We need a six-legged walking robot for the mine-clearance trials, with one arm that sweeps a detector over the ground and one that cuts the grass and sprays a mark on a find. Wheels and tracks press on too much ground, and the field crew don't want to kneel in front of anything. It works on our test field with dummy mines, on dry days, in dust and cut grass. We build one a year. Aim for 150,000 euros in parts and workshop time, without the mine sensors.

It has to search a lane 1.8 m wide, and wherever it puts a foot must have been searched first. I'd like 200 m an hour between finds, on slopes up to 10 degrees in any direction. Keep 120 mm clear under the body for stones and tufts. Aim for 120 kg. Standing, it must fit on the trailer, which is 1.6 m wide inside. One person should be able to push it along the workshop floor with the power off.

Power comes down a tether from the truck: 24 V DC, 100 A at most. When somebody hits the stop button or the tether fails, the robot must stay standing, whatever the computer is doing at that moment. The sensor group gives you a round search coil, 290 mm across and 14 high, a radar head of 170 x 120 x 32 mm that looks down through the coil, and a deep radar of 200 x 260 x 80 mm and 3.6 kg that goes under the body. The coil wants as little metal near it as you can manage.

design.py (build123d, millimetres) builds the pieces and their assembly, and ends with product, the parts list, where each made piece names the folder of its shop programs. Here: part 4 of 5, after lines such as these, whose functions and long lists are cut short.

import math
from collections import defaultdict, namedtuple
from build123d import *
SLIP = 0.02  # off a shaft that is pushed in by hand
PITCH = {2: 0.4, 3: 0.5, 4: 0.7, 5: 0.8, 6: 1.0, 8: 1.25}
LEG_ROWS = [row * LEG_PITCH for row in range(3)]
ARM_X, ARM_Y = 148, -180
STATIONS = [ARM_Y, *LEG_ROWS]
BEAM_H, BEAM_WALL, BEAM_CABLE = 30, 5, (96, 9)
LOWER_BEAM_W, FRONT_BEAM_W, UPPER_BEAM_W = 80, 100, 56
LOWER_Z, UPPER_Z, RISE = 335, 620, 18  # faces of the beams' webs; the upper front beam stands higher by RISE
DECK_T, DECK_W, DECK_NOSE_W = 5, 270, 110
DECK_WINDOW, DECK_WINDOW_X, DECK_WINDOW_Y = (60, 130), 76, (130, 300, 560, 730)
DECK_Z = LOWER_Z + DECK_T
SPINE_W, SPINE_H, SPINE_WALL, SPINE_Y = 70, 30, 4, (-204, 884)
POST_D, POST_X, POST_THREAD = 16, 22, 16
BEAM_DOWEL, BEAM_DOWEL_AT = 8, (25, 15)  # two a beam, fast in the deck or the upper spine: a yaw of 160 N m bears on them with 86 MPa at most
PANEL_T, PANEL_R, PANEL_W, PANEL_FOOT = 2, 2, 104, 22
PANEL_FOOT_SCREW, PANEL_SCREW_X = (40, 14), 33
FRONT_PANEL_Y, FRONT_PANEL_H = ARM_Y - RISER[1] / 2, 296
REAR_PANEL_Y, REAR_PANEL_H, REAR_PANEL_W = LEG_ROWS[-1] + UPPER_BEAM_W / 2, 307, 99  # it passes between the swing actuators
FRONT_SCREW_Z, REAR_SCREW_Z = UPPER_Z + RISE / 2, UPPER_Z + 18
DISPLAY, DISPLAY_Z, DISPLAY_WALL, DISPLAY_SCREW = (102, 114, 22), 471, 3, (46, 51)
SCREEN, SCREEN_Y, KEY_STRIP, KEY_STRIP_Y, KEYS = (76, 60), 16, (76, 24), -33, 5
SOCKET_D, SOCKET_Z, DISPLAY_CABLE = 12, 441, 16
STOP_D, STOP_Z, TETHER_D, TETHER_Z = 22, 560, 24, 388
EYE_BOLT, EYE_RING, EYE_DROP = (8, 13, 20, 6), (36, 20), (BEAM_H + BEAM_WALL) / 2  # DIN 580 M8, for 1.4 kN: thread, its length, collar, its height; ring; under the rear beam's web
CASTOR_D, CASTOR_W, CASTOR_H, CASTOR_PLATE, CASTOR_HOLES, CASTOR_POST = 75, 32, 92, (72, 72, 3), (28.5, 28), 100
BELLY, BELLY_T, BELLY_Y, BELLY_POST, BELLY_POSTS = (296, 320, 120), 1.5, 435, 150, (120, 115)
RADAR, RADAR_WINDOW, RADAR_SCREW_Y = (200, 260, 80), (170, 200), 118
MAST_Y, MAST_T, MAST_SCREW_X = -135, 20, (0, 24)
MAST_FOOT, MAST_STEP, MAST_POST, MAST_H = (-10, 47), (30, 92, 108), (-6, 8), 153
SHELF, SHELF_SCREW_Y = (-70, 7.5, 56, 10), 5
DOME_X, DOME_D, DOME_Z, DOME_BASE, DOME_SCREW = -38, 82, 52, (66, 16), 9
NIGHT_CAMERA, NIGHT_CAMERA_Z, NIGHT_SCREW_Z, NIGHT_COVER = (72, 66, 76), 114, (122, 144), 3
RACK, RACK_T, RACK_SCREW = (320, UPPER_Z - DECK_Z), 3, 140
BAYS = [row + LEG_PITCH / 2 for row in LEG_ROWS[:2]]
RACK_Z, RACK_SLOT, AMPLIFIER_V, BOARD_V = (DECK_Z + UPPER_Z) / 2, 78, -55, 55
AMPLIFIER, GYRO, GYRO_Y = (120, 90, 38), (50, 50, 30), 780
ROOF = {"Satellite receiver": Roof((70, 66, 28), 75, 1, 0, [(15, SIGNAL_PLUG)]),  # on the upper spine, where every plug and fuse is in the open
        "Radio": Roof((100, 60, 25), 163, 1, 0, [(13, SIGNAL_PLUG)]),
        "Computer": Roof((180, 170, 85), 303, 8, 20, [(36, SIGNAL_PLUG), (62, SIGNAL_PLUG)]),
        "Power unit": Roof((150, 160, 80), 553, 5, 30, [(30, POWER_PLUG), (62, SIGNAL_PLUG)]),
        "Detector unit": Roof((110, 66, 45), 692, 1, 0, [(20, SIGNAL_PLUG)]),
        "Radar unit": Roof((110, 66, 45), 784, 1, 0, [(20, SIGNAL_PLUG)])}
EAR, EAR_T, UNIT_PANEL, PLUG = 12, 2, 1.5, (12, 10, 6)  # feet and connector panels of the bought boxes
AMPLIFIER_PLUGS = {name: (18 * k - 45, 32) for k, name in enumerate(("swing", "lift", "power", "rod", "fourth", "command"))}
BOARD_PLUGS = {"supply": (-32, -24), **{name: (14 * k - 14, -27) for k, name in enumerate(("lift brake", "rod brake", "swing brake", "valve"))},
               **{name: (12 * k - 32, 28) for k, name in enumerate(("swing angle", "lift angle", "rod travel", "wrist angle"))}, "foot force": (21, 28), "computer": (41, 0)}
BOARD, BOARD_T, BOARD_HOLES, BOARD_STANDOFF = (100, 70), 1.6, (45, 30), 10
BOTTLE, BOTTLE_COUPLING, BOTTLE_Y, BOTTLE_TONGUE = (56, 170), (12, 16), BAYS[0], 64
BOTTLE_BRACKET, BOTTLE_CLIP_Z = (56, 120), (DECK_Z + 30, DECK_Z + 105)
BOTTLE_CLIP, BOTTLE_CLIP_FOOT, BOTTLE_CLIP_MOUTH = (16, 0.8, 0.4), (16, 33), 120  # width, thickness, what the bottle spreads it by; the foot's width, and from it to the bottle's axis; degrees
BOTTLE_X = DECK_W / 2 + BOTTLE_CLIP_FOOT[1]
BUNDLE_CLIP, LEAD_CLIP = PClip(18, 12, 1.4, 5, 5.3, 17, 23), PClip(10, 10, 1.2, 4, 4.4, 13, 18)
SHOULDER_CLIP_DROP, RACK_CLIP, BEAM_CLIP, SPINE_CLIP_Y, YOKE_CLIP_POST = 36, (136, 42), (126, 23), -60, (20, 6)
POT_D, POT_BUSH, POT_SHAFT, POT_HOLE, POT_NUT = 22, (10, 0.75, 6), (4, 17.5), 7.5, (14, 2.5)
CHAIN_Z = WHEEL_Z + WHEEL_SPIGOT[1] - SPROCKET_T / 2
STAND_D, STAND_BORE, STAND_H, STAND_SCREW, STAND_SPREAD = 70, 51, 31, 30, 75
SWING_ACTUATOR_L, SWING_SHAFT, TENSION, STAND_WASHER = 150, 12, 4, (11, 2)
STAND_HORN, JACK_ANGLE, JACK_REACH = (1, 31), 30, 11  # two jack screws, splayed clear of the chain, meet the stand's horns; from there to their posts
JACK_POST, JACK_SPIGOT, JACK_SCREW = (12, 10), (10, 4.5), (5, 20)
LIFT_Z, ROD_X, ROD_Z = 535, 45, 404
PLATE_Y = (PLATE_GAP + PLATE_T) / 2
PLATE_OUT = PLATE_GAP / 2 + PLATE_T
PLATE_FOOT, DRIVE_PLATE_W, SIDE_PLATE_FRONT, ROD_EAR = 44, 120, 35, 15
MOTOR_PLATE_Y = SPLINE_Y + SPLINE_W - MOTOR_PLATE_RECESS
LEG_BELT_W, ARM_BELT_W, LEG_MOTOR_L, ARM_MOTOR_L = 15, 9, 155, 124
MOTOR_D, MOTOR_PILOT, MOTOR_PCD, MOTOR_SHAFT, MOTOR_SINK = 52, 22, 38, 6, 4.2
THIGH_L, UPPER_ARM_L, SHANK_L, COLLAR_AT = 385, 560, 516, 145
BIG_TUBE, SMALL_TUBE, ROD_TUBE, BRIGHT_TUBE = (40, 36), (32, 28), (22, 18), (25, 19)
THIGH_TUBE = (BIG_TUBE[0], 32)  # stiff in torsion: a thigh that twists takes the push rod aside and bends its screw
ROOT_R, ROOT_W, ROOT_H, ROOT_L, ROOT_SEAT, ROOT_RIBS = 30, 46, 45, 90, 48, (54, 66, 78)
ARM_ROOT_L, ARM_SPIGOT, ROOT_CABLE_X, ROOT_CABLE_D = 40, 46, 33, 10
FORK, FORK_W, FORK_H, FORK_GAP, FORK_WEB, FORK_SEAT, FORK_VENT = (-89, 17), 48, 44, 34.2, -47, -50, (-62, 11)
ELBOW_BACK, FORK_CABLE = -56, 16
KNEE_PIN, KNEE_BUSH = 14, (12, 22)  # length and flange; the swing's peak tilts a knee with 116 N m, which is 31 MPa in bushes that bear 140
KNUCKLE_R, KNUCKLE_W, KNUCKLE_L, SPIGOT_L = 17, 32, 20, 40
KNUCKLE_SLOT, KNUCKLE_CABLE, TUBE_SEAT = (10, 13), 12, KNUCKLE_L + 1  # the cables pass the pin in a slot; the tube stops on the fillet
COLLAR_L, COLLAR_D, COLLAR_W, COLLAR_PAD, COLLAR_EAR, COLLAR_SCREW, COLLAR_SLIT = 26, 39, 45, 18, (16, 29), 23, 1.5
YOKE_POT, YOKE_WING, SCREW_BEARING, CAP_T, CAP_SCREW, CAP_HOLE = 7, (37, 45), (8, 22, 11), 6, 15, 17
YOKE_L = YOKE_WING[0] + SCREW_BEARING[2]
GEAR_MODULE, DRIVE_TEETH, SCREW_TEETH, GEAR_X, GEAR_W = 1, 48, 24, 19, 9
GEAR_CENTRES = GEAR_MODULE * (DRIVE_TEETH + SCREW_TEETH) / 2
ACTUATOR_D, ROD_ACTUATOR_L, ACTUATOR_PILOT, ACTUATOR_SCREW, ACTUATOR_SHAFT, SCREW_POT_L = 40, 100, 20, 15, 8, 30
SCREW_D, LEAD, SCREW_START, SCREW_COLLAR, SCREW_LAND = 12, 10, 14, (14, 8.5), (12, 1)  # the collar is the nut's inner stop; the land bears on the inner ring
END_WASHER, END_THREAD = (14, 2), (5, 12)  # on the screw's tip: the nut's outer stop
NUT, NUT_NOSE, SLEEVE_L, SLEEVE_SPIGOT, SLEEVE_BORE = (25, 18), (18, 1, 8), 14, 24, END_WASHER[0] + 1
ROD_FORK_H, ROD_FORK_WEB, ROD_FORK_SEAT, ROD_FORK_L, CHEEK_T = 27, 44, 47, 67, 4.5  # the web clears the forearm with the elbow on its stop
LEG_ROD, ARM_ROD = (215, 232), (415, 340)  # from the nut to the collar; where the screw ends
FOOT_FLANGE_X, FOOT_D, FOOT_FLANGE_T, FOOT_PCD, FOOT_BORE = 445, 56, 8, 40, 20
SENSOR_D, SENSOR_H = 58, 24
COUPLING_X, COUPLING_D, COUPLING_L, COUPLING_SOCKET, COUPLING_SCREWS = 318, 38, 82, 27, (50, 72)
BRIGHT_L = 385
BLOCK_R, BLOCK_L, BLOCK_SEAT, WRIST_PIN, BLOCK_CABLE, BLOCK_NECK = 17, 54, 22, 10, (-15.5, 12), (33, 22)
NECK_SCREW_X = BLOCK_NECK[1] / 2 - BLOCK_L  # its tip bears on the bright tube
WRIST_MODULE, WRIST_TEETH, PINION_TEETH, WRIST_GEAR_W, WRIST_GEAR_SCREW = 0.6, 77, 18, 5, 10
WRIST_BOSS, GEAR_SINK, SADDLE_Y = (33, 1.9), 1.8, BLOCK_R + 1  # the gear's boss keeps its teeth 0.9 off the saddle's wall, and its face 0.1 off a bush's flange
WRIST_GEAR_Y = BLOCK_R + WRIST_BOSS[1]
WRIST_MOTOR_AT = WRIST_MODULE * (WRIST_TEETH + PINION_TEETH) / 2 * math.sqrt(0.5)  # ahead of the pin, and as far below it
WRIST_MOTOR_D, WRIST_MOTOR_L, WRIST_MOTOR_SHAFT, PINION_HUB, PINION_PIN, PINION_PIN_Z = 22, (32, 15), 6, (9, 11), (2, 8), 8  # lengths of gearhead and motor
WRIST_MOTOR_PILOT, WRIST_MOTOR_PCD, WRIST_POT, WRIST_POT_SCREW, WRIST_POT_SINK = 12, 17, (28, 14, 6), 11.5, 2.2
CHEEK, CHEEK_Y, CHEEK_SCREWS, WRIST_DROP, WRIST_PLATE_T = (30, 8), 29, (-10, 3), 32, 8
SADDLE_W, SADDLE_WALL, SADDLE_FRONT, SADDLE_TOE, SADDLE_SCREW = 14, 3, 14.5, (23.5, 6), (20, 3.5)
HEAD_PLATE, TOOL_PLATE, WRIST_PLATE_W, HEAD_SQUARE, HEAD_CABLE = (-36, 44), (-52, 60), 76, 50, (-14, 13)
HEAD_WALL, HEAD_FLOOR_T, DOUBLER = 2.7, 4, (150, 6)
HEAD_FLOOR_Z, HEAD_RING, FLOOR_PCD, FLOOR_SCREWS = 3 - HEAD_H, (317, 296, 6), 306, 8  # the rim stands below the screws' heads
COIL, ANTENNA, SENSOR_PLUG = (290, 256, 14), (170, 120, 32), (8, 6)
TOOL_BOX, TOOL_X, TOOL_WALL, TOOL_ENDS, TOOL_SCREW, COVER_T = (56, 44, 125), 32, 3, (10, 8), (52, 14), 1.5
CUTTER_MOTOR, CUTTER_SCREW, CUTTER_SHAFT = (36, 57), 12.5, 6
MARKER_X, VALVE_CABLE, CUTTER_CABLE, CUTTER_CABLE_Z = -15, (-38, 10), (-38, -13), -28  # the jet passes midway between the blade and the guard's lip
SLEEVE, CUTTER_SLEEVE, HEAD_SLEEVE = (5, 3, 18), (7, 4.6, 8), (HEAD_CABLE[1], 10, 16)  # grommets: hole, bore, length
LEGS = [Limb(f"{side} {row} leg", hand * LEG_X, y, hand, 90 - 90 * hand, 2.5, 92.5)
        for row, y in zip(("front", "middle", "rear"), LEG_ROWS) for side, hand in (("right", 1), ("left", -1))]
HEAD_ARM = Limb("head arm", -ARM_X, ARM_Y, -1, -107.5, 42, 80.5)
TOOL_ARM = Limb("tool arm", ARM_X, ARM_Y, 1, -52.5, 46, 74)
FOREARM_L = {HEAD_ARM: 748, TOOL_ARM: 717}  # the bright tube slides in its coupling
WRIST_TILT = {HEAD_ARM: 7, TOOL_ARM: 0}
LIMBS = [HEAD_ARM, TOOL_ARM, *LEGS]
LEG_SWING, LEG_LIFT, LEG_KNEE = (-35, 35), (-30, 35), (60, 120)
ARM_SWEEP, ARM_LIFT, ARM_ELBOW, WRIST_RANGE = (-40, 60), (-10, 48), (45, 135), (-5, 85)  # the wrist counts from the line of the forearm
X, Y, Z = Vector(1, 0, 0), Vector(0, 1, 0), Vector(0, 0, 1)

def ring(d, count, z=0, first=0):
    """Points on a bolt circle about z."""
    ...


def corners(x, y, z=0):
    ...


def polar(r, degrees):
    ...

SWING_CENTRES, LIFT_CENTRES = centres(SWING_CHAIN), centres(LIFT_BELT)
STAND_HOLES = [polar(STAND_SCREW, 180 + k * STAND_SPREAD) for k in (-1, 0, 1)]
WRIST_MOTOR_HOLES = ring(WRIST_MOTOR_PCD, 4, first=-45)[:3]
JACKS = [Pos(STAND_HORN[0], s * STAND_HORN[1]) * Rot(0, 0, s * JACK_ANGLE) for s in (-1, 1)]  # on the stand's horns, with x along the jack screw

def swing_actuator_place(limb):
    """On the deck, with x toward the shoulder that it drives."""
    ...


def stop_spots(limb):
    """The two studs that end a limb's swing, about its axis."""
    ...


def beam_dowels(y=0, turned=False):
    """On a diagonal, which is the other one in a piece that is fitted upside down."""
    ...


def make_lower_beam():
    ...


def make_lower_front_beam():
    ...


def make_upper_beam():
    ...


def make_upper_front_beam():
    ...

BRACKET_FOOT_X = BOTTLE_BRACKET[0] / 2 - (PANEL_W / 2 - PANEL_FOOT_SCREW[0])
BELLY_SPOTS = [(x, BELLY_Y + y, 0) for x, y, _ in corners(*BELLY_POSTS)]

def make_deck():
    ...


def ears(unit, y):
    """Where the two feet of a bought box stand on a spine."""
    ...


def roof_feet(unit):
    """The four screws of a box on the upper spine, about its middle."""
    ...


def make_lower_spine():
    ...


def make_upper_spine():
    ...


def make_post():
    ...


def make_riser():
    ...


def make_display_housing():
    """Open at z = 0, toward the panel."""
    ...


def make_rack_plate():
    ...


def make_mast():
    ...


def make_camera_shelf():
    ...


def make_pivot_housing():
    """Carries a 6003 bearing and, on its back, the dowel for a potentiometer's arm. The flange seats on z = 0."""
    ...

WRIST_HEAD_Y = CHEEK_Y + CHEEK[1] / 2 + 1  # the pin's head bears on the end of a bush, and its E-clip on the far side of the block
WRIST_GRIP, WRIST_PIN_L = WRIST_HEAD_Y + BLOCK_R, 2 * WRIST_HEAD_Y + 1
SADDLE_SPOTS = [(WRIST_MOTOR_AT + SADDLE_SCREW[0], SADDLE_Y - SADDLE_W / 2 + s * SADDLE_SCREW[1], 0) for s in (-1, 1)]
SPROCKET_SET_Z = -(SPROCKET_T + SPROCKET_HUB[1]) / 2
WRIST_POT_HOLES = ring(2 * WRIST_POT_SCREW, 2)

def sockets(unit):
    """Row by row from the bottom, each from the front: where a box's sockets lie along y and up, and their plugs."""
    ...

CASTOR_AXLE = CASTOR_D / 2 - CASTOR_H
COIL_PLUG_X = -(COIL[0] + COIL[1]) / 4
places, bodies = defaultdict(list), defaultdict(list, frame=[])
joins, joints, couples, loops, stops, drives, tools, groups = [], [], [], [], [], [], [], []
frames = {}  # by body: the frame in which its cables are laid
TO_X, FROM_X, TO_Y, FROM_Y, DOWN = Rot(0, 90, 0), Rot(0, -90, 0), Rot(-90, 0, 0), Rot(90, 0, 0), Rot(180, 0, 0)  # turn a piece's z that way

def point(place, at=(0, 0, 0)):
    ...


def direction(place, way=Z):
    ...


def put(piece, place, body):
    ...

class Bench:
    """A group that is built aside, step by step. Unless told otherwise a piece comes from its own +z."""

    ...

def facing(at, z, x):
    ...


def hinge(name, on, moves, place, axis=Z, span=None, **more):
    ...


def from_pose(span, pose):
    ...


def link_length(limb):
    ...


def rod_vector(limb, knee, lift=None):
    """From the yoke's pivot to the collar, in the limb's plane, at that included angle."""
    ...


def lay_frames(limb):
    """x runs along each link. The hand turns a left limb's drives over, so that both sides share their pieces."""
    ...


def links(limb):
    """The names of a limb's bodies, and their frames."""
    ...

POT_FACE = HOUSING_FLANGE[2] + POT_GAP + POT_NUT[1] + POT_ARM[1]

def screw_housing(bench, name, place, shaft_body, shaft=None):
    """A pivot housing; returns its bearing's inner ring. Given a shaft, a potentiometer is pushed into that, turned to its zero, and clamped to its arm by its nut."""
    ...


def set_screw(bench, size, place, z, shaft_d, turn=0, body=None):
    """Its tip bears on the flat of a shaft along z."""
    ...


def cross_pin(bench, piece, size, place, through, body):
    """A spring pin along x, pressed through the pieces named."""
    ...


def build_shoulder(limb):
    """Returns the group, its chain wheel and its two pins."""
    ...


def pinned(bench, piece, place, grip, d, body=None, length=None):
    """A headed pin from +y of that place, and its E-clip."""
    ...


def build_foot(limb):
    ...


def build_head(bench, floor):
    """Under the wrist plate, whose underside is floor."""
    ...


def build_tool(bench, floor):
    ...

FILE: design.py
def build_wrist(limb):
    """The wrist block with its bracket and the head or the tool; returns the group and the block."""
    (_, _, body, _, _, bracket_body), (_, _, lower, _, _, end) = links(limb)
    name, rotor, tool = limb.name, f"{limb.name} wrist motor", limb is TOOL_ARM
    joint, floor = lower * Pos(FOREARM_L[limb], 0, 0), end * Pos(0, 0, -WRIST_DROP - WRIST_PLATE_T)

    bracket = Bench(f"{name} bracket", bracket_body)
    plate = bracket.fit("Tool plate" if tool else "Head plate", floor)
    for piece, at in (("Sleeve grommet", VALVE_CABLE), ("Cutter grommet", CUTTER_CABLE)) if tool else [("Head grommet", (HEAD_CABLE[0], 0))]:
        bracket.fit(piece, floor * Pos(*at, WRIST_PLATE_T), 22, to=plate)
    motor = end * Pos(WRIST_MOTOR_AT, 0, -WRIST_MOTOR_AT)
    bracket.fit("Motor saddle", motor * Pos(0, SADDLE_Y, 0), 20)
    bracket.screws("Button screw M3x12", floor, [(x, y, WRIST_PLATE_T + SADDLE_TOE[1]) for x, y, _ in SADDLE_SPOTS])
    face = motor * Pos(0, SADDLE_Y - SADDLE_WALL, 0) * TO_Y
    # the gear's teeth are set by the forearm's slope; the pinion is turned to mesh with them
    slope = 180 - limb.lift - limb.knee + WRIST_TILT[limb]
    mesh = Rot(0, 0, (225 + 180 / PINION_TEETH + (45 - slope) * WRIST_TEETH / PINION_TEETH) % (360 / PINION_TEETH) - 3 * 360 / PINION_TEETH)
    engine = bracket.unit("Wrist motor", "Wrist motor shaft", face, rotor, 25, -Z, mesh)
    bracket.screws("Cap screw M2x6", face * Pos(0, 0, SADDLE_WALL), WRIST_MOTOR_HOLES)
    hub = motor * Pos(0, WRIST_GEAR_Y, 0) * TO_Y * mesh
    pinion = bracket.fit("Wrist pinion", hub, 16, body=rotor)
    cross_pin(bracket, "Pinion pin", PINION_PIN, hub * Pos(0, 0, PINION_PIN_Z), (pinion, engine[1]), rotor)
    for s in (-1, 1):
        cheek = bracket.fit("Wrist cheek", end * Pos(0, s * CHEEK_Y, 0), 20)
        bracket.fit("Wrist bush", end * Pos(0, s * CHEEK_Y - CHEEK[1] / 2, 0) * FROM_Y, 12, to=cheek)  # one flange is the gear's thrust face
        bracket.screws("Cap screw M4x12", floor, [(x, s * CHEEK_Y, MOTOR_SINK) for x in CHEEK_SCREWS], DOWN)
    pot = end * Pos(0, CHEEK[1] / 2 - CHEEK_Y, 0) * TO_Y
    _, pot_hub = bracket.step([put("Wrist potentiometer", pot, bracket_body), put("Wrist potentiometer hub", pot, body)], path=[direction(end, Y * 3), direction(end, Z * 32)])
    bracket.screws("Cap screw M2x10", pot * Pos(0, 0, WRIST_POT_SINK - CHEEK[1]), WRIST_POT_HOLES, DOWN)
    if tool:
        bracket.fit("Marker gun", floor * Pos(MARKER_X, 0, 0), 14, -Z)
    (build_tool if tool else build_head)(bracket, floor)

    bench = Bench(f"{name} wrist", body)
    block = bench.fit("Wrist block", joint)
    gear = bench.fit("Wrist gear", joint * Pos(0, WRIST_GEAR_Y, 0) * TO_Y, 10)
    bench.screws("Button screw M3x10", joint, [(-WRIST_GEAR_SCREW, WRIST_GEAR_Y + WRIST_GEAR_W - GEAR_SINK, s * WRIST_GEAR_SCREW) for s in (-1, 1)], TO_Y)
    bench.take(bracket, end, 60, (X - Z).normalized())
    pin = pinned(bench, "Wrist pin", joint * Pos(0, WRIST_HEAD_Y - WRIST_GRIP / 2, 0) * FROM_X, WRIST_GRIP, WRIST_PIN, length=WRIST_PIN_L)
    joins.append([pot_hub, pin, "press"])
    bench.fit("Wrist lock screw", joint * Pos(0, 0, (WRIST_PIN - SLIP) / 2), 20)

    hinge(f"{name} wrist", body, bracket_body, end, -Y, from_pose(WRIST_RANGE, slope))
    hinge(rotor, bracket_body, rotor, motor, -Y)
    couples.append({"follows": rotor, "drive": f"{name} wrist", "ratio": WRIST_TEETH / PINION_TEETH, "between": [pinion, gear]})
    # 0.8 N m (1.1 at the peak) x 77 / 18 x 0.95. A knock turns the three-stage gearhead back, and the potentiometer keeps the angle
    drives.append({"joint": f"{name} wrist", "by": engine, "rated": 3.2, "peak": 4.4, "speed": 21})
    return bench, block


def build_lower_link(robot, limb):
    (_, link, body, _, _, _), (_, upper, lower, _, fork, _) = links(limb)
    bench, leg = Bench(f"{limb.name} lower link", body), limb in LEGS
    knuckle = bench.fit("Knuckle" if leg else "Elbow knuckle", lower)
    for s in (-1, 1):
        bench.fit("Knee bush", lower * Rot(-90 * s, 0, 0) * Pos(0, 0, KNUCKLE_W / 2), 14, to=knuckle)
    tube = bench.fit("Shank tube" if leg else "Forearm tube", lower * Pos(TUBE_SEAT, 0, 0) * TO_X, 60, to=knuckle, join="glue")
    collar = lower * Pos(COLLAR_AT, 0, 0)
    bench.fit("Collar", collar, 330, X, tube, "clamp")
    bench.screws("Cap screw M4x16", collar, [(0, -COLLAR_EAR[0] / 2, -COLLAR_SCREW)], FROM_Y)
    if leg:
        end, socket = build_foot(limb)
    else:
        sleeve = lower * Pos(COUPLING_X, 0, 0) * TO_X * Rot(0, 0, 180)
        bench.fit("Coupling", sleeve, 35, to=tube, join="glue")
        tube = bench.fit("Lower forearm", lower * Pos(FOREARM_L[limb] - BLOCK_SEAT - BRIGHT_L, 0, 0) * TO_X, 100)
        bench.screws("Set screw M5x6", sleeve, [(BRIGHT_TUBE[0] / 2 + 6, 0, z) for z in COUPLING_SCREWS], TO_X)
        end, socket = build_wrist(limb)
    bench.take(end, lower, 50, X)
    joins.append([socket, tube, "glue"])
    if not leg:
        bench.screws("Button screw M4x6", lower, [(FOREARM_L[limb] + NECK_SCREW_X, 0, BRIGHT_TUBE[0] / 2 + 6)])

    robot.take(bench, upper, 70, X)
    knee = upper * Pos(link_length(limb), 0, 0)
    pinned(robot, "Knee pin", knee * Rot(90 - 90 * limb.hand, 0, 0) * DOWN, FORK_W, KNEE_PIN, link)
    for s in (-1, 1):
        robot.fit("Collar screw", collar * Pos(0, s * COLLAR_W / 2, 0) * Rot(-90 * s, 0, 0), 16, body=body)
    hinge(f"{limb.name} knee", link, body, knee, -Y)


def build_swing_drive(robot, limb, wheel, deck):
    stand, rotor = swing_actuator_place(limb), f"{limb.name} swing actuator"
    face, middle = stand * Pos(0, 0, STAND_H) * DOWN, DECK_Z + STAND_H - CHAIN_Z
    bench = Bench(f"{limb.name} swing drive", "frame")
    engine = bench.unit("Swing actuator", "Swing actuator shaft", face, rotor)
    sprocket = bench.fit("Swing sprocket", face * Pos(0, 0, middle), 24, body=rotor)
    set_screw(bench, "M4x5", face, middle + SPROCKET_SET_Z, SWING_SHAFT, body=rotor)
    bench.fit("Actuator stand", stand, 30, -Z)
    for jack in JACKS:
        robot.fit("Jack post", stand * jack * Pos(JACK_REACH, 0, 0), 10, to=deck)
        robot.screws("Set screw M5x20", stand * jack, [(JACK_SCREW[1], 0, JACK_POST[1] / 2)], TO_X)
    robot.take(bench, stand, 200)
    # the open chain is fed round the sprocket and closed with its connecting link; the jack screws push the stand back to take up the slack, and stay against it.
    chain = robot.fit("Swing chain", stand * Pos(SWING_CENTRES, 0, STAND_H - middle) * Rot(0, 0, 180), in_place="threaded")
    under = BEAM_WALL + DECK_T if limb in LEGS else DECK_T
    robot.step([put("Stand washer", stand * Pos(x, y, -under) * DOWN, "frame") for x, y, _ in STAND_HOLES], stand, 8, -Z)
    robot.screws("Cap screw M5x50" if limb in LEGS else "Cap screw M5x45", stand, [(x, y, -under - STAND_WASHER[1]) for x, y, _ in STAND_HOLES], DOWN)
    name, (body, *_), (shoulder, *_) = f"{limb.name} swing", *links(limb)
    span = LEG_SWING if limb in LEGS else from_pose(ARM_SWEEP, limb.hand * (limb.heading + 90))
    # with both arms raised as here, the cutter's guard has room for the tool arm's whole range once the head is swung 20 degrees aside; lowered arms reach further, and the head must then stand at 60
    aside = {"after": {f"{HEAD_ARM.name} swing": 20}} if limb is TOOL_ARM else {}
    hinge(name, "frame", body, shoulder * Pos(0, 0, LOWER_Z), limb.hand * Z, span, **aside)
    hinge(rotor, "frame", rotor, face, -limb.hand * Z)
    couples.append({"follows": rotor, "drive": name, "between": [sprocket, wheel], "belt": chain})
    # 0.29 N m x 100 x 0.72 x 3, less the chain's loss. A slope of 10 degrees asks 48 N m. The chain pulls 1.1 kN, and 1.65 at the peak to which
    # the amplifier holds it; it is allowed 1.95 and breaks at 8.9
    drives.append({"joint": name, "by": engine, "rated": 60, "peak": 90, "speed": 60, "brake": True})


def stand_unit(robot, piece, size, place, screw=4):
    robot.fit(piece, place, 25)
    robot.screws(f"Button screw M{screw}x6", place, [(x, 0, EAR_T) for x in ears(size, 0)])


def slot_y(limb):
    """Where the amplifier and the board of a limb stand."""
    return [bay + u for bay in BAYS for u in (-RACK_SLOT, RACK_SLOT)][STATIONS.index(limb.y)]

def rack_way(limb):
    """Along y, from a limb to its amplifier and board."""
    return 1 if slot_y(limb) > limb.y else -1


def build_racks(robot):
    for bay in BAYS:
        for side in (-1, 1):
            plate = Location(Plane((side * SPINE_W / 2, bay, RACK_Z), x_dir=side * Y, z_dir=side * X))
            rack = Bench(f"rack {len(places['Rack plate']) + 1}", "frame")
            rack.fit("Rack plate", plate)
            for way in [rack_way(leg) for leg in LEGS if leg.hand == side and abs(slot_y(leg) - bay) < RACK[0] / 2]:
                clip = facing((side * (SPINE_W / 2 + RACK_T), bay - way * RACK_CLIP[0], RACK_Z + RACK_CLIP[1]), side * X, way * Y)
                rack.clip(BUNDLE_CLIP, clip, 12)
                rack.fit("Nut M5", clip * Pos(0, 0, -RACK_T) * DOWN, 12)
            for u in (-RACK_SLOT, RACK_SLOT):
                stand_unit(rack, "Servo amplifier", AMPLIFIER, plate * Pos(u, AMPLIFIER_V, RACK_T), 3)
                board = plate * Pos(u, BOARD_V, RACK_T + BOARD_STANDOFF)
                rack.step([put("Board standoff", board * Pos(p), "frame") for p in corners(*BOARD_HOLES, -BOARD_STANDOFF)], plate, 12)
                rack.fit("Limb board", board, 10)
                rack.screws("Button screw M3x6", board, corners(*BOARD_HOLES, BOARD_T))
            robot.take(rack, plate, 15)
            robot.screws("Button screw M4x8", plate, corners(RACK_SCREW, (RACK[1] - SPINE_H) / 2, RACK_T))


FRONT_PANEL, REAR_PANEL = Pos(0, FRONT_PANEL_Y, DECK_Z), Pos(0, REAR_PANEL_Y, DECK_Z) * Rot(0, 0, 180)


def panel_face(panel, z):
    return panel * Pos(0, -PANEL_T, z - DECK_Z) * FROM_Y


def stand_panel(robot, piece, panel, parts):
    """A panel with its sockets and buttons, each under its nut, screwed to the deck."""
    bench = Bench(piece.lower(), "frame")
    bench.fit(piece, panel)
    for part, d, z in parts:
        bench.fit(part, panel_face(panel, z), 60)
        bench.fit(f"Panel nut M{d}", panel_face(panel, z) * Pos(0, 0, -PANEL_T - 4), 55, -Z)
    if panel is REAR_PANEL:
        build_display(bench)
    robot.take(bench, panel, 70, -Y)
    robot.screws("Button screw M4x6", panel, [(s * PANEL_FOOT_SCREW[0], -PANEL_FOOT_SCREW[1], PANEL_T) for s in (-1, 1)])


def build_display(bench):
    """On the rear panel, before that is stood: the swing actuators would bar the way to the screws."""
    display, window = Bench("display", "frame"), panel_face(REAR_PANEL, DISPLAY_Z)
    housing = display.fit("Display housing", window)
    for piece, at in (("Screen", SCREEN_Y), ("Key strip", KEY_STRIP_Y)):
        display.fit(piece, window * Pos(0, at, DISPLAY[2] - DISPLAY_WALL), 30, -Z, housing, "glue")
    bench.fit("Panel grommet", window, 12)
    bench.take(display, window, 10)
    bench.screws("Button screw M3x8", window, corners(*DISPLAY_SCREW, -PANEL_T), DOWN)


def build_mast(bench):
    foot = Pos(0, MAST_Y, UPPER_Z)
    shelf = foot * Pos(0, 0, MAST_H)
    bench.fit("Mast", foot, 10)
    bench.screws("Cap screw M5x12", foot, [(x, 0, -SPINE_WALL) for x in MAST_SCREW_X], DOWN)
    bench.fit("Night camera", foot * Pos(MAST_POST[1], 0, NIGHT_CAMERA_Z), 10, X)
    bench.screws("Cap screw M4x20", foot, [(MAST_POST[0], 0, z) for z in NIGHT_SCREW_Z], FROM_X)
    bench.fit("Camera shelf", shelf, 10)
    bench.screws("Cap screw M4x16", shelf, [(sum(MAST_POST) / 2, s * SHELF_SCREW_Y, SHELF[3]) for s in (-1, 1)])
    dome = shelf * Pos(DOME_X, 0, SHELF[3])
    bench.unit("Dome camera", "Dome window", dome, "frame", 20)
    bench.screws("Cap screw M4x16", dome, ring(2 * DOME_SCREW, 2, -SHELF[3]), DOWN)


def build_bottle(robot):
    """The bottle is pulled out of its clips by hand, and its hose off the coupling."""
    bench, stand, clips = Bench("bottle bracket", "frame"), Pos(DECK_W / 2, BOTTLE_Y, DECK_Z) * Rot(0, 0, -90), []
    bench.fit("Bottle bracket", stand)
    for z in BOTTLE_CLIP_Z:
        place = facing((DECK_W / 2, BOTTLE_Y, z), X, Y)
        clips.append(bench.fit("Bottle clip", place, 10))
        bench.screws("Button screw M4x8", place, [(0, 0, BOTTLE_CLIP[1])])
        bench.fit("Nut M4", place * Pos(0, 0, -PANEL_T) * DOWN, 10)
    robot.take(bench, stand, 20)
    robot.screws("Button screw M4x6", stand, [(s * BRACKET_FOOT_X, -PANEL_FOOT_SCREW[1], PANEL_T) for s in (-1, 1)])
    bottle = robot.fit("Paint bottle", Pos(BOTTLE_X, BOTTLE_Y, DECK_Z), 130)
    joins.extend([clip, bottle, "clamp"] for clip in clips)


def build_underside(robot):
    # the tether's cable grip is shackled to the eye, with slack from there to the plug; three legs pull 420 N on a snag
    eye = Pos(0, LEG_ROWS[-1] + LOWER_BEAM_W / 2, LOWER_Z - EYE_DROP) * TO_Y
    robot.fit("Tether eye", eye, 20)
    robot.fit("Nut M8", eye * Pos(0, 0, -BEAM_WALL) * DOWN, 12)
    for leg in LEGS[:2] + LEGS[4:]:
        web = Pos(leg.x, leg.y, LOWER_Z - BEAM_WALL)
        plate, wheel = web * Pos(0, 0, -CASTOR_POST), f"{leg.name} castor"
        robot.step([put("Castor post", web * Pos(p) * DOWN, "frame") for p in corners(*CASTOR_HOLES)], web, 12, -Z)
        robot.unit("Castor bracket", "Castor wheel", plate, wheel, 20, -Z)
        robot.screws("Button screw M5x12", plate, corners(*CASTOR_HOLES, -CASTOR_PLATE[2]), DOWN)
        hinge(wheel, "frame", wheel, plate * Pos(0, 0, CASTOR_AXLE), X)
    deck, floor = Pos(0, 0, LOWER_Z), Pos(0, BELLY_Y, LOWER_Z - BELLY_POST - BELLY_T)
    robot.step([put("Belly post", deck * Pos(p) * DOWN, "frame") for p in BELLY_SPOTS], deck, 12, -Z)
    belly = Bench("belly", "frame")
    belly.fit("Belly box", floor)
    belly.fit("Deep radar", floor * Pos(0, 0, BELLY_T), 130)
    belly.screws("Button screw M5x12", floor, [(0, s * RADAR_SCREW_Y, 0) for s in (-1, 1)], DOWN)
    robot.take(belly, floor, 130, -Z)
    robot.screws("Button screw M5x12", floor, corners(*BELLY_POSTS), DOWN)


def build_robot():
    robot, world = Bench("robot", "frame"), Location()
    deck = robot.fit("Deck", Pos(0, 0, LOWER_Z))
    robot.fit("Lower spine", Pos(0, 0, DECK_Z), 40)
    for y in STATIONS:
        posts = [(s * POST_X, y, 0) for s in (-1, 1)]
        robot.step([put("Post", Pos(0, 0, DECK_Z + SPINE_WALL) * Pos(p), "frame") for p in posts], world, 40)
        robot.dowels((BEAM_DOWEL, 16), Pos(0, y, DECK_Z - 16), beam_dowels(), [deck], DOWN)
        robot.fit("Lower front beam" if y == ARM_Y else "Lower beam", Pos(0, y, LOWER_Z), 20, -Z)
        robot.screws("Cap screw M6x25", Pos(0, 0, LOWER_Z - BEAM_WALL), posts, DOWN)
    stand_panel(robot, "Front panel", FRONT_PANEL, [("Panel socket", SOCKET_D, SOCKET_Z)])
    stand_unit(robot, "Attitude sensor", GYRO, Pos(0, GYRO_Y, DECK_Z + SPINE_H) * Rot(0, 0, 90))

    high_pins = {}
    for limb in LIMBS:
        lay_frames(limb)
        body, web = f"{limb.name} shoulder", Pos(limb.x, limb.y, LOWER_Z - BEAM_WALL)
        inner = screw_housing(robot, f"{limb.name} lower pivot", web, body)
        robot.step([put("Stop stud", Pos(limb.x, limb.y, LOWER_Z) * Pos(p), "frame") for p in stop_spots(limb)], world, 12)
        shoulder, wheel, low_pin, high_pins[limb] = build_shoulder(limb)
        robot.take(shoulder, world, 300)
        joins.append([inner, low_pin, "press"])
        build_swing_drive(robot, limb, wheel, deck)

    top = Bench("upper spine", "frame")
    spine = top.fit("Upper spine", Pos(0, 0, UPPER_Z) * Rot(0, 180, 0))
    build_mast(top)
    for y in STATIONS:
        top.dowels((BEAM_DOWEL, 28 if y == ARM_Y else 16), Pos(0, y, UPPER_Z + RISE * (y == ARM_Y) + BEAM_WALL), beam_dowels(), [spine])
    for side in (-1, 1):
        top.clip(BUNDLE_CLIP, facing((side * SPINE_W / 2, SPINE_CLIP_Y, UPPER_Z - SPINE_H / 2), side * X, Z), 8)
    robot.take(top, world, 50)
    robot.fit("Riser", Pos(0, ARM_Y, UPPER_Z), 30)
    for y in STATIONS:
        web = Pos(0, y, UPPER_Z + RISE * (y == ARM_Y))
        robot.fit("Upper front beam" if y == ARM_Y else "Upper beam", web * DOWN, 30, -Z)
        robot.screws("Cap screw M6x40" if y == ARM_Y else "Cap screw M6x20", web, [(s * POST_X, 0, BEAM_WALL) for s in (-1, 1)])
        robot.step([put("Grommet", web * Pos(s * BEAM_CABLE[0], 0, BEAM_WALL), "frame") for s in (-1, 1)], web, 12)
    for limb in LIMBS:
        web = Pos(limb.x, limb.y, UPPER_Z + BEAM_WALL + RISE * (limb not in LEGS)) * DOWN
        screw_housing(robot, f"{limb.name} upper pivot", web, f"{limb.name} shoulder", high_pins[limb])
    for side in (-1, 1):
        robot.clip(BUNDLE_CLIP, facing((side * BEAM_CLIP[0], ARM_Y + UPPER_BEAM_W / 2, UPPER_Z + RISE + BEAM_CLIP[1]), Y, Z), 8)

    build_racks(robot)
    build_bottle(robot)
    for piece, unit in ROOF.items():
        robot.fit(piece, Pos(0, unit.y, UPPER_Z), 40)
        robot.screws("Button screw M4x6", Pos(0, unit.y, UPPER_Z + EAR_T), roof_feet(unit))
    stand_panel(robot, "Rear panel", REAR_PANEL, [("Stop button", STOP_D, STOP_Z), ("Tether socket", TETHER_D, TETHER_Z)])
    for panel, z in ((FRONT_PANEL, FRONT_SCREW_Z), (REAR_PANEL, REAR_SCREW_Z)):
        robot.screws("Button screw M4x8", panel_face(panel, z), [(s * PANEL_SCREW_X, 0, 0) for s in (-1, 1)])
    build_underside(robot)
    for limb in LIMBS:
        build_lower_link(robot, limb)
    return groups + robot.steps


def copies(piece, shape):
    return [place * shape for place in places[piece]]


# Cables. A station is a point and the way in which the cable runs there
# Their ties, and the braided sleeves that they wear through roots, forks and wrist blocks, are not drawn

BLACK, GREY, ORANGE, HOSE = "black rubber", "grey rubber", "orange plastic", "white plastic"
# Each limb's cables run as one bundle from clip to clip: the lift motor's in the middle, the others round it (diameter, degrees)
BUNDLE = {"lift": (8, None), "rod": (6, 0), "first tool": (4.5, 50), "second tool": (4.5, -50), "lift brake": (3, 90), "rod brake": (3, -90), "lift angle": (3, 122),
          "rod travel": (3, -122), "foot force": (3, 180), "fourth": (2.5, 152), "wrist angle": (2.5, -152), "valve": (2.5, 180)}
CLIP_RISE, CLIP_HALF = BUNDLE_CLIP.d / 2 + BUNDLE_CLIP.t, BUNDLE_CLIP.width / 2
RISER_X, RISER_Y, RISER_Z = -PLATE_FOOT - CLIP_RISE, PLATE_Y - BUNDLE_CLIP.reach, LIFT_Z - SHOULDER_CLIP_DROP  # the bundle rises behind each shoulder
cables = []


def stations(body, place, *rows, hand=(1, 1)):
    """Rows of x, y, z and direction in that place; hand mirrors x and y."""
    def turned(x, y, z):
        return Vector(x * hand[0], y * hand[1], z)
    return [[body, point(place, turned(*row[:3])), direction(place, turned(*row[3]).normalized())] for row in rows]


def on_frame(side, *rows):
    return stations("frame", Location(), *rows, hand=(side, 1))


def on_link(limb, link, *rows):
    body = f"{limb.name} {link}"
    return stations(body, frames[body], *rows, hand=(1, limb.hand if link == "shoulder" else 1))


def cable(d, *runs, finish=BLACK):
    cables.append({"d": d, "finish": finish, "through": [station for run in runs for station in run]})


def backwards(run):
    return [[body, at, [-v for v in way]] for body, at, way in run[::-1]]


def plug(limb, name):
    """A cable's end on the limb's board or amplifier."""
    if name in BOARD_PLUGS:
        (u, v), v0, out = BOARD_PLUGS[name], BOARD_V, BOARD_STANDOFF + BOARD_T
    else:
        (u, v), v0, out = AMPLIFIER_PLUGS[name], AMPLIFIER_V, AMPLIFIER[2] + PLUG[2]
    return on_frame(limb.hand, (SPINE_W / 2 + RACK_T + out, slot_y(limb) + limb.hand * u, RACK_Z + v0 + v, -X))


def to_plug(limb, name, run):
    """Ends a run on a plug of the limb, through a quarter turn."""
    end, = plug(limb, name)
    (x, y, z), (_, from_y, from_z) = end[1], run[-1][1]
    way, r = Vector(0, y - from_y, z - from_z).normalized(), min(32, math.hypot(y - from_y, z - from_z) / 2)
    return run + on_frame(limb.hand, (abs(x) + 32, y - r * way.Y, z - r * way.Z, way)) + [end]


def in_bundle(name):
    d, angle = BUNDLE[name]
    a, b, _ = (0, 0, 0) if angle is None else polar((BUNDLE["lift"][0] + d) / 2, angle)
    return a - 1, b


def service_loop(limb, name):
    """Up through the shoulder's clip, and in a free loop to the frame's: a leg's arches over to its rack, an arm's bows out to the beam above its axis."""
    (a, b), way = in_bundle(name), rack_way(limb)
    run = on_link(limb, "shoulder", *[(RISER_X + a, RISER_Y + b, RISER_Z + s * CLIP_HALF, Z) for s in (-1, 1)])
    if limb in LEGS:
        x, z = SPINE_W / 2 + RACK_T + CLIP_RISE - a, RACK_Z + RACK_CLIP[1]
        y = min(BAYS, key=lambda bay: abs(bay - slot_y(limb))) - way * (RACK_CLIP[0] + BUNDLE_CLIP.reach) + b
        return (run + on_link(limb, "shoulder", (RISER_X + a, 8 + b + 13 * way, RISER_Z + 60, (0.5, -0.1 * way, 1))) +
                on_frame(limb.hand, (x + 2, y + 8 - 12 * way, z + 42, (0.5, 0, -1)), (x, y, z + CLIP_HALF, -Z), (x, y, z - CLIP_HALF, -Z), (x + 30, y + 10 * way, z - 32 - a, (0.9, 0.4 * way, -0.1))))
    y, z = ARM_Y + UPPER_BEAM_W / 2 + CLIP_RISE - a, UPPER_Z + RISE + BEAM_CLIP[1] - BUNDLE_CLIP.reach + b
    x, low = SPINE_W / 2 + CLIP_RISE - a, UPPER_Z - SPINE_H / 2 - BUNDLE_CLIP.reach + b
    return (run + on_link(limb, "shoulder", (RISER_X + a - 18, RISER_Y + b, RISER_Z + 30 + a, (-1, 0, 0.45))) +
            on_frame(limb.hand, (BEAM_CLIP[0] + 22 + b / 2, y + 7, z - 4, (-1, -0.8, 0.5)), *[(BEAM_CLIP[0] + s * CLIP_HALF, y, z, -X) for s in (1, -1)], (x + 28, y + 22, z - 26, (-0.7, 0.5, -0.6)),
                     *[(x, SPINE_CLIP_Y + s * CLIP_HALF, low, Y) for s in (-1, 1)], (x + 6, 60, low + 18, Y)))


def to_rack(limb, name):
    """From a shoulder to a plug; a front leg's plugs lie beyond the arm's."""
    run, (a, b) = service_loop(limb, name), in_bundle(name)
    if limb.y == LEG_ROWS[0]:
        run += on_frame(limb.hand, *[(116 + b, y, RACK_Z + 6 - a, Y) for y in (140, slot_y(limb) - 85)])
    return to_plug(limb, name, run)


def through_limb(limb, across=0, out=0, side=1):
    """From the lift axis inside the upper tube, over the knee, and down the lower tube. across and out set it off in its bundle;
    side -1 enters the root from above and passes the knee pin on the inside."""
    length, hole = link_length(limb), side * KNUCKLE_CABLE + out
    run = on_link(limb, "upper", *[(8, across, side * (-42 - out), X)] * (limb not in LEGS and side > 0), (ROOT_CABLE_X + out, across, side * -21, side * Z), (ROOT_CABLE_X + out, across, side * -13, side * Z),
                  (ROOT_CABLE_X + 15, across, -side * (2 + out), X), (length + FORK_WEB - 4, across, 2 * side * (limb not in LEGS) * -1 - out, X),
                  (length - 31 + out, across, 17, (0.25, 0, 1)), *[(length - 10, across, 36, X)] * (limb in LEGS))
    return run + on_link(limb, "lower", (-KNUCKLE_R - 3, across, hole, X), (0, across, hole, X), (KNUCKLE_SLOT[1], across, out + 4 * side, (1, 0, -0.5 * side)),
                         (KNUCKLE_L + 10, across, out + 2 * side, X), (COLLAR_AT, across, out + 3 * side * (limb not in LEGS), X))


def wire_shoulder(limb):
    tail, motor_z = (LEG_MOTOR_L if limb in LEGS else ARM_MOTOR_L) - MOTOR_PLATE_Y + 4, LIFT_Z - LIFT_CENTRES
    for name, step, finish in (("lift", -3, BLACK), ("lift brake", 3, GREY)):
        cable(BUNDLE[name][0], on_link(limb, "shoulder", (-4, tail, motor_z + step, (-1, 0.3, 0)), (RISER_X - 2, tail - 22, motor_z + step, -Y)), to_rack(limb, name), finish=finish)
    tail, clip_y = YOKE_WING[1] + ROD_ACTUATOR_L + 3, GEAR_CENTRES + ACTUATOR_D / 2 + YOKE_CLIP_POST[0] + LEAD_CLIP.d / 2 + LEAD_CLIP.t
    for name, step, finish in (("rod", 1.5, BLACK), ("rod brake", -3.2, ORANGE)):  # the clip holds them clear of the gear, and they leave the yoke on its axis
        cable(BUNDLE[name][0], on_link(limb, "yoke", (tail, GEAR_CENTRES + 7, step, Y), (tail - 26, clip_y - 8, step, (-1, 0.25, 0)), (YOKE_L, clip_y, step, -X), (YOKE_WING[0], clip_y, step, -X), (10, clip_y, step, -X)),
              on_link(limb, "shoulder", (RISER_X + 2, 34, ROD_Z + 12 + step * limb.hand, (-0.2, -0.7, 0.7))), to_rack(limb, name), finish=finish)
    pot_y = PLATE_OUT + POT_FACE + 7
    cable(3, on_link(limb, "shoulder", (-POT_D / 2, pot_y, LIFT_Z, -X), (-PLATE_FOOT, pot_y, RISER_Z, -Z), (RISER_X - 4, 34, RISER_Z - 26, -Y)), to_rack(limb, "lift angle"), finish=GREY)
    cable(3, on_link(limb, "yoke", (YOKE_POT - SCREW_POT_L, 0, 0, -X)), on_link(limb, "shoulder", (RISER_X - 4, 0, ROD_Z + 24, (0.8, 0, 1))), to_rack(limb, "rod travel"), finish=GREY)
    web, way = UPPER_Z + RISE * (limb not in LEGS), rack_way(limb)
    run = on_frame(limb.hand, (abs(limb.x) - POT_D / 2, limb.y, web + BEAM_WALL + POT_FACE + 7, -X), (BEAM_CABLE[0], limb.y, web + BEAM_WALL, -Z), (BEAM_CABLE[0], limb.y, web - 2, -Z),
                   (BEAM_CABLE[0] - 4, limb.y + 14 * way, web - 12, (-0.4, way, 0)), (66, max(limb.y + 80 * way, -30), UPPER_Z - 10, way * Y))
    cable(3, to_plug(limb, "swing angle", run), finish=GREY)
    x, y, _ = point(swing_actuator_place(limb))
    top = DECK_Z + STAND_H + SWING_ACTUATOR_L + 4
    for d, name, step, finish in ((6, "swing", 2, BLACK), (3, "swing brake", -3, GREY)):
        run = on_frame(limb.hand, (abs(x) + step, y, top, Z), (abs(x) + step, y + 24 * way, top + 20, way * Y), *[(112 + step, 30, top + 12, (0.2, 1, -0.4))] * (limb not in LEGS))
        cable(d, to_plug(limb, name, run), finish=finish)


def wire_foot(limb):
    hole, socket = FOOT_FLANGE_X - FOOT_FLANGE_T / 2, FOOT_FLANGE_X + SENSOR_H / 2
    loop = on_link(limb, "lower", (hole - 16, 0, 3, X), (hole, 0, -10, -Z), (hole, 0, -FOOT_D / 2, -Z), (hole - 4, 0, -46, -Z), (hole + 9, 0, -60, X), (socket + 5, 0, -47, Z),
                   (socket, 0, -SENSOR_D / 2 - 5, Z))
    cable(3, backwards(through_limb(limb) + loop), to_rack(limb, "foot force"))


def wire_wrist(limb):
    """Four cables share the way through the arm; the paint hose enters the root from above and passes the elbow's pin on the inside."""
    hole, floor = FOREARM_L[limb] + BLOCK_CABLE[0], -WRIST_DROP - WRIST_PLATE_T

    def inward(across, out, end, side=1):
        x, y = (hole + out, across) if side > 0 else (hole - 1.5, 3.5)
        wrist = on_link(limb, "lower", (hole - 16, across, out + 2 * side, X), (x, y, -11, -Z), (x, y, -BLOCK_R - 2, -Z))
        return backwards(through_limb(limb, across, out, side) + wrist + on_link(limb, "end", *end))

    thin, thick = [(0, -3.3), (0, 3.3)], [(-2.3, 0), (2.3, 0)]
    tail = SADDLE_Y - SADDLE_WALL - sum(WRIST_MOTOR_L) - 4
    motor = [(-22, -20, -26, (-0.3, -1, 0)), (-12, tail - 4, -26, X), (WRIST_MOTOR_AT - 7, tail + 2, -WRIST_MOTOR_AT, X)]
    pot = [(-16, -16, -24, -Y), (-7, CHEEK[1] / 2 - CHEEK_Y + WRIST_POT[2] / 2, -12, (0.5, 0, 1))]
    cable(2.5, inward(*thin[0], motor), to_rack(limb, "fourth"))
    cable(2.5, inward(*thin[1], pot), to_rack(limb, "wrist angle"), finish=GREY)
    if limb is TOOL_ARM:
        cutter = [(*CUTTER_CABLE, -WRIST_DROP, -Z), (*CUTTER_CABLE, floor - 4, -Z), (MARKER_X, CUTTER_CABLE[1], floor + CUTTER_CABLE_Z, X),
                  (TOOL_X - TOOL_BOX[0] / 2 + CUTTER_SLEEVE[2], CUTTER_CABLE[1], floor + CUTTER_CABLE_Z, X), (TOOL_X, 0, floor - TOOL_BOX[2] + TOOL_ENDS[1] + CUTTER_MOTOR[1] + 4, -Z)]
        valve = [(*VALVE_CABLE, -WRIST_DROP, -Z), (*VALVE_CABLE, floor - 12, -Z), (MARKER_X - 10, 0, floor - 24, X)]
        cable(4.5, inward(*thick[0], cutter), to_plug(LEGS[0], "fourth", service_loop(limb, "first tool") + on_frame(1, (96, BAYS[0], UPPER_Z - 40, (0.2, 1, -0.5)))))
        cable(2.5, inward(1.5, 0, valve), to_rack(limb, "valve"))
        top = DECK_Z + BOTTLE[1] + BOTTLE_COUPLING[1]
        cable(4, inward(0, 0, [(MARKER_X, 0, -WRIST_DROP, -Z)], -1), on_link(limb, "shoulder", (-ROOT_R - 7, 0, LIFT_Z - 10, -Z), (-ROOT_R - 2, 0, RISER_Z - 8, -Z)), service_loop(limb, "second tool"),
              on_frame(1, (BOTTLE_X - 40, BOTTLE_Y - 50, top + 70, (0.7, 0.7, 0)), (BOTTLE_X, BOTTLE_Y, top, -Z)), finish=HOSE)
    else:
        plugs = floor + HEAD_FLOOR_Z + HEAD_FLOOR_T + SENSOR_PLUG[1]
        targets = {"Detector unit": [(-90, 0, floor - 24, -X), (COIL_PLUG_X, 0, plugs + COIL[2], (-0.7, 0, -0.7))], "Radar unit": [(HEAD_CABLE[0], 0, plugs + ANTENNA[2], -Z)]}
        for (unit, target), (across, out), name in zip(targets.items(), thick, ("first tool", "second tool")):
            down = [(HEAD_CABLE[0], across, -WRIST_DROP, -Z), (HEAD_CABLE[0], across, floor - HEAD_WALL - DOUBLER[1] - 1, -Z)]
            y, z = ROOF[unit].y, UPPER_Z - 14 + in_bundle(name)[1]
            cable(4.5, inward(across, out, down + target), service_loop(limb, name), on_frame(-1, (48, y - 80, z, Y), (98, y - 22, UPPER_Z + 2, (0.3, 0.6, 0.7))), socket(unit, -1))


def socket(name, side, k=0):
    """A cable's end in a plug of a box on the upper spine."""
    unit = ROOF[name]
    y, z, (_, out) = sockets(unit)[k]
    return on_frame(side, (unit.size[0] / 2 + out, unit.y + y, UPPER_Z + z, -X))


def to_socket(run, name, side, k=0):
    """Ends a run in a plug, through a quarter turn."""
    end, = socket(name, side, k)
    x, y, z = end[1]
    way = 1 if y > run[-1][1][1] else -1
    return run + on_frame(side, (abs(x) + 22, y - 26 * way, z + 6, way * Y)) + [end]


def wire_supply(limb):
    """Power and signals come down from the upper spine; those for the other bay pass over the middle beam."""
    side, row, middle = limb.hand, STATIONS.index(limb.y), LEG_ROWS[1]
    for d, name, unit, k, lane, finish in ((10, "power", "Power unit", row, (152, 668), BLACK), (5, "supply", "Power unit", 5 + row, (152, 682), ORANGE),
                                           (5, "command", "Computer", 2 * row, (138, 660), GREY), (6, "computer", "Computer", 2 * row + 1, (138, 674), GREY)):
        run, (target,) = backwards(socket(unit, side, k)), plug(limb, name)
        (x, y, z), to_y = run[0][1], target[1][1]
        way = 1 if to_y > y else -1
        if (y - middle) * (to_y - middle) < 0:
            x, z = lane[0] + d * (row in (0, 3)), lane[1]
            run += on_frame(side, (x, middle - 30 * way, z, way * Y), (x, middle + 30 * way, z, way * Y), (x - 24, to_y - 34 * way, UPPER_Z - 34, (-0.2, 0.6 * way, -1)))
        else:
            run += on_frame(side, (abs(x) + 30, y + 10 * way, z - 32, (0, 0.4 * way, -1)), (124, to_y - 24 * way, UPPER_Z - 46, (-0.1, 0.4 * way, -1)))
        cable(d, to_plug(limb, name, run), finish=finish)


def up_to_computer(side, k):
    """Out of the duct between the racks, ahead of the middle posts, and up to the upper row of the computer's plugs."""
    y, end = BAYS[0] + RACK[0] / 2 + 6 + 6 * (k % 3), socket("Computer", side, k)
    return on_frame(side, (SPINE_W / 2, y, UPPER_Z - 56, (0.7, 0, 0.7)), (112, y, UPPER_Z - 8, (1, -0.2, 0.2)), (150, end[0][1][1] + 20, UPPER_Z + 40, (-0.1, -0.6, 1))) + end


def wire_frame():
    inside, gap = REAR_PANEL_Y + PANEL_T, BAYS[1] + RACK[0] / 2 + 16
    for side, finish in ((-1, BLACK), (1, "red plastic")):
        run = on_frame(side, (5.5, inside - 24, TETHER_Z, -Y), (16, gap, TETHER_Z + 50, Z), (52, gap, UPPER_Z - 30, (0.4, 0, 1)), (112, gap - 50, UPPER_Z + 48, (0.3, -1, 0)))
        cable(10, to_socket(run, "Power unit", side, 4), finish=finish)
    run = on_frame(1, (0, inside - 40, STOP_Z, -Y), (38, gap - 10, STOP_Z + 18, (0.8, 0, 0.6)), (64, gap - 8, UPPER_Z + 30, (0.2, -0.1, 1)), (96, gap - 70, UPPER_Z + 68, -Y))
    cable(5, to_socket(run, "Power unit", 1, 9))
    cable(5, to_socket(backwards(to_socket(on_frame(-1, (130, LEG_ROWS[1], UPPER_Z + 76, Y)), "Power unit", -1, 9)), "Computer", -1, 15), finish=ORANGE)
    for unit, k, x in (("Satellite receiver", 10, 120), ("Radio", 11, 126), ("Detector unit", 14, 132), ("Radar unit", 15, 138)):
        y = ROOF[unit].y
        way = 1 if y < ROOF["Computer"].y else -1
        run = backwards(socket(unit, 1)) + on_frame(1, (x, y + 44 * way, UPPER_Z + 76, (0.2, way, 0.3)), *[(x, LEG_ROWS[1], UPPER_Z + 78, -Y)] * (way < 0))
        cable(4, to_socket(run, "Computer", 1, k))
    cable(4, on_frame(-1, (0, GYRO_Y - GYRO[0] / 2 - UNIT_PANEL, 386, -Y), (0, LEG_ROWS[1] + 10, 470, (0, -1, 0.4))), up_to_computer(-1, 14), finish=GREY)
    window = DECK_WINDOW_X + 12, DECK_WINDOW_Y[1] + 25
    cable(6, on_frame(-1, (*window, LOWER_Z - BELLY_POST + RADAR[2], Z), (*window, DECK_Z + 4, Z), (52, LEG_ROWS[1] - 46, 384, (-0.6, 0.2, 0.8)), (26, LEG_ROWS[1] - 44, 480, Z)), up_to_computer(-1, 13))

    # cameras, display and the front socket
    shelf, back = UPPER_Z + MAST_H + SHELF[3], MAST_Y + DOME_BASE[0] / 2
    for k, x, swing in ((8, DOME_X - 4, 72), (9, DOME_X + 4, 52)):
        run = on_frame(1, (x, back - 0.3, shelf + 11.5, Y), (-swing + 14, back + 26, shelf - 30, -Z), (-swing, back + 22, UPPER_Z + 70, -Z), (-swing - 16, 0, UPPER_Z + 34, Y), (-swing - 44, 150, UPPER_Z + 50, Y))
        cable(5, to_socket(run, "Computer", -1, k))
    for k, x, swing in ((8, 28, 70), (9, 40, 88)):
        run = on_frame(1, (x, MAST_Y + NIGHT_CAMERA[1] / 2, UPPER_Z + NIGHT_CAMERA_Z + 12, Y), (swing - 22, MAST_Y + 58, UPPER_Z + 90, (0.5, 0, -1)), (swing, MAST_Y + 66, UPPER_Z + 50, (0.2, 0.5, -1)),
                       (swing + 10, 0, UPPER_Z + 34, Y), (swing + 34, 150, UPPER_Z + 44, Y))
        cable(4, to_socket(run, "Computer", 1, k))
    face, duct = inside + DISPLAY[2] - DISPLAY_WALL, BAYS[0] + RACK[0] / 2 - 30
    for d, side, k, start in ((4, 1, 13, (0, face - 8, DISPLAY_Z + 3, -Y)), (2, -1, 11, (0, face - 4, DISPLAY_Z + KEY_STRIP_Y, (0, -1, 1)))):
        cable(d, on_frame(side, start, (0, REAR_PANEL_Y, DISPLAY_Z + 3 * side, -Y), (0, LEG_ROWS[1] + 10, DISPLAY_Z + 30 + 3 * side, (0, -1, 0.4))), up_to_computer(side, k), finish=GREY)
    cable(5, on_frame(-1, (0, FRONT_PANEL_Y + 12, SOCKET_Z, Y), (0, 20, SOCKET_Z, Y), (8, duct, SOCKET_Z + 40, (0, 1, 0.5))), up_to_computer(-1, 12))
    cable(6, on_frame(1, (0, FRONT_PANEL_Y - 18, SOCKET_Z, -Y), (6, FRONT_PANEL_Y - 38, SOCKET_Z - 30, -Z), (44, FRONT_PANEL_Y - 30, DECK_Z + 20, (1, 0.3, -0.5)), (66, FRONT_PANEL_Y + 2, DECK_Z + 14, Y),
                      (24, -120, 400, (-0.4, 1, 0.2)), (0, 0, 410, Y), (8, duct, SOCKET_Z + 40, (0, 1, 0.5))), up_to_computer(1, 12), finish=GREY)


def wire_robot():
    for limb in LIMBS:
        wire_shoulder(limb)
        wire_supply(limb)
        (wire_foot if limb in LEGS else wire_wrist)(limb)
    wire_frame()
    return cables

# The arms draw the centre of mass forward to y = 260, so the feet work ahead of their shoulders, and the body leans back on all six before one is lifted.
# A tripod's front edge is then at y = 118 at most and its rear edge at 411 at least: it stands on a slope of 15 degrees either way

STRIDE, STEP_LIFT, STEP_KNEE = (33, 13), 18, 76  # degrees ahead of square at which a foot lands and leaves
HEAD_DOWN, TOOL_DOWN = (25, 100), (30, 100)  # lift and elbow that hold head and blade just over the ground


def reach(limb, lift, knee):
    """The moves that give a limb that lift and knee, with its head or tool level."""
    rod = rod_vector(limb, knee, lift).length - rod_vector(limb, limb.knee).length
    wrist = {f"{limb.name} wrist": limb.lift + limb.knee - WRIST_TILT[limb] - lift - knee} if limb in WRIST_TILT else {}
    return {f"{limb.name} lift": lift - limb.lift, f"{limb.name} rod": round(rod, 1), **wrist}


def gait(first, second, lifted=None):
    """How far ahead each tripod stands; lifted names the one that is in the air."""
    moves = {}
    for leg in LEGS:
        tripod = "first" if leg.hand * (-1) ** LEG_ROWS.index(leg.y) > 0 else "second"
        moves |= {f"{leg.name} swing": -(first if tripod == "first" else second), **reach(leg, *((STEP_LIFT, STEP_KNEE) if tripod == lifted else (leg.lift, leg.knee)))}
    return moves


AHEAD, MIDWAY, BEHIND = STRIDE[0], sum(STRIDE) / 2, STRIDE[1]
SHOW = [({**gait(BEHIND, BEHIND), **reach(HEAD_ARM, *HEAD_DOWN)}, 1.2),
        ({**gait(MIDWAY, BEHIND, "first"), "head arm swing": -20}, 1.2),
        ({**gait(AHEAD, BEHIND), "head arm swing": -45}, 1.2),
        ({**gait(MIDWAY, MIDWAY, "second"), "head arm swing": -15, **reach(TOOL_ARM, *TOOL_DOWN), "cutter": 720}, 1.4),
        ({**gait(BEHIND, AHEAD), "head arm swing": 12, "tool arm swing": -45, "cutter": 2160}, 1.5)]
CARBON = {"Thigh tube": (THIGH_TUBE, THIGH_L + FORK_SEAT - ROOT_SEAT), "Upper arm tube": (BIG_TUBE, UPPER_ARM_L + ELBOW_BACK - ARM_ROOT_L),
          "Shank tube": (SMALL_TUBE, FOOT_FLANGE_X - FOOT_FLANGE_T - TUBE_SEAT), "Forearm tube": (SMALL_TUBE, COUPLING_X + COUPLING_SOCKET - TUBE_SEAT),
          "Knee rod tube": (ROD_TUBE, LEG_ROD[0] - NUT[1] - SLEEVE_L - ROD_FORK_SEAT), "Elbow rod tube": (ROD_TUBE, ARM_ROD[0] - NUT[1] - SLEEVE_L - ROD_FORK_SEAT)}


# The bill of materials

ALUMINIUM, SHEET, STAINLESS, STEEL = "aluminium 6061-T6", "aluminium 5052-H32", "stainless steel 303", "steel C45"
CASE_STEEL = "case-hardening steel 16MnCr5"
SWING_ACTUATOR = "DC servo actuator 24 V 90 W with strain wave gear 17, 100 to 1, keyed shaft in bearings for 2 kN, spring brake and encoder"
LIFT_MOTOR = "brushless DC servo motor 52 x 110, 24 V 200 W, 0.64 N m at 3000 rpm, with keyed shaft, spring brake and encoder"
ARM_LIFT_MOTOR = "brushless DC servo motor 52 x 80, 24 V 180 W, 0.43 N m at 4000 rpm, with keyed shaft, spring brake and encoder"
ROD_ACTUATOR = "DC servo actuator 24 V 90 W with strain wave gear 11, 50 to 1, keyed shaft, spring brake and encoder"
WRIST_MOTOR = "flat brushless motor 22 x 15, 24 V 3 W, on a three-stage planetary gearhead 22 x 32, 231 to 1, 0.8 N m at 15 rpm, cross-drilled shaft in ball bearings"
HOLLOW_POT = "hollow-shaft potentiometer 28 x 6, bore 10, 5k, with friction hub"
CUTTER = "DC motor 24 V 40 W, 8000 rpm, with ball bearings and a cross-drilled shaft"
REDUCER = "strain wave reducer, high-torque cup component set 32, 160 to 1, wave generator bored 14 with keyway"
INPUT_BALLS = "flanged ball bearing F6901-2RS, 12 x 24 x 6, flange 26.5 x 1.5"
POT, SCREW_POT = "conductive plastic potentiometer 22 mm, 5k, endless, slit knurled spindle", "wire-wound potentiometer 22 mm, 5k, 25 turns, spindle with a blade end"
CASTOR, DOME = "fixed castor, polyurethane 75 x 32", "daylight camera in a ball housing, 24 V 6 W"
TORSION_PLIES = ", roll-wrapped with half its plies at 45 degrees"  # thighs and upper arms
SCREWS = {"Cap": "ISO4762", "Button": "ISO7380", "Set": "ISO4026"}


def made(folder, material=ALUMINIUM, finish="aluminium"):
    return {"folder": folder, "material": material, "finish": finish}


def bought(name, grams, finish, material, threads=None, **more):
    return {"bought": name, "grams": grams, "finish": finish, "material": material, **({"threads": threads} if threads else {}), **more}


def carbon(size, length, plies=""):
    grams = round(1.55e-3 * math.pi / 4 * (size[0] ** 2 - size[1] ** 2) * length)
    return bought(f"carbon fibre tube {size[0]} x {size[1]}{plies}, cut to {length}", grams, "#1c1c1c plastic", "carbon fibre")


def ball_screw(rod):
    return f"ball screw and nut {SCREW_D} x {LEAD}, {rod[1] - SCREW_START} long, ends machined, nut with M{NUT_NOSE[0]} x {NUT_NOSE[1]} nose and wipers"


def screw_threads(rod):
    return [thread(SCREW_BEARING[0], 1, SCREW_START, GEAR_X + 1), *tapped([(0, 0, rod[1])], -Z, *END_THREAD)]


def dowel(d, length):
    return bought(f"hardened dowel pin {d} m6 x {length}, ISO 8734", round(7.85e-3 * math.pi / 4 * d * d * length, 1), "bright steel", "steel")


def thread(d, pitch, z0, z1, male=True):
    return {"male": male, "d": d, "pitch": pitch, "from": [0, 0, z0], "to": [0, 0, z1]}


def tapped(spots, way, d, depth):
    return [{"male": False, "d": d, "pitch": PITCH[d], "from": list(p), "to": list(Vector(p) + way * depth)} for p in spots]


if __name__ == "__main__":
    order = build_robot()
    assembly = Compound(children=[
        *copies("Lower beam", make_lower_beam()),  # Lower beam
        *copies("Lower front beam", make_lower_front_beam()),  # Lower front beam
        *copies("Upper beam", make_upper_beam()),  # Upper beam
        *copies("Upper front beam", make_upper_front_beam()),  # Upper front beam
        *copies("Deck", make_deck()),  # Deck
        *copies("Lower spine", make_lower_spine()),  # Lower spine
        *copies("Upper spine", make_upper_spine()),  # Upper spine
        *copies("Post", make_post()),  # Post
        *copies("Riser", make_riser()),  # Riser
        *copies("Display housing", make_display_housing()),  # Display housing
        *copies("Rack plate", make_rack_plate()),  # Rack plate
        *copies("Mast", make_mast()),  # Mast
        *copies("Camera shelf", make_camera_shelf()),  # Camera shelf
        *copies("Pivot housing", make_pivot_housing()),  # Pivot housing
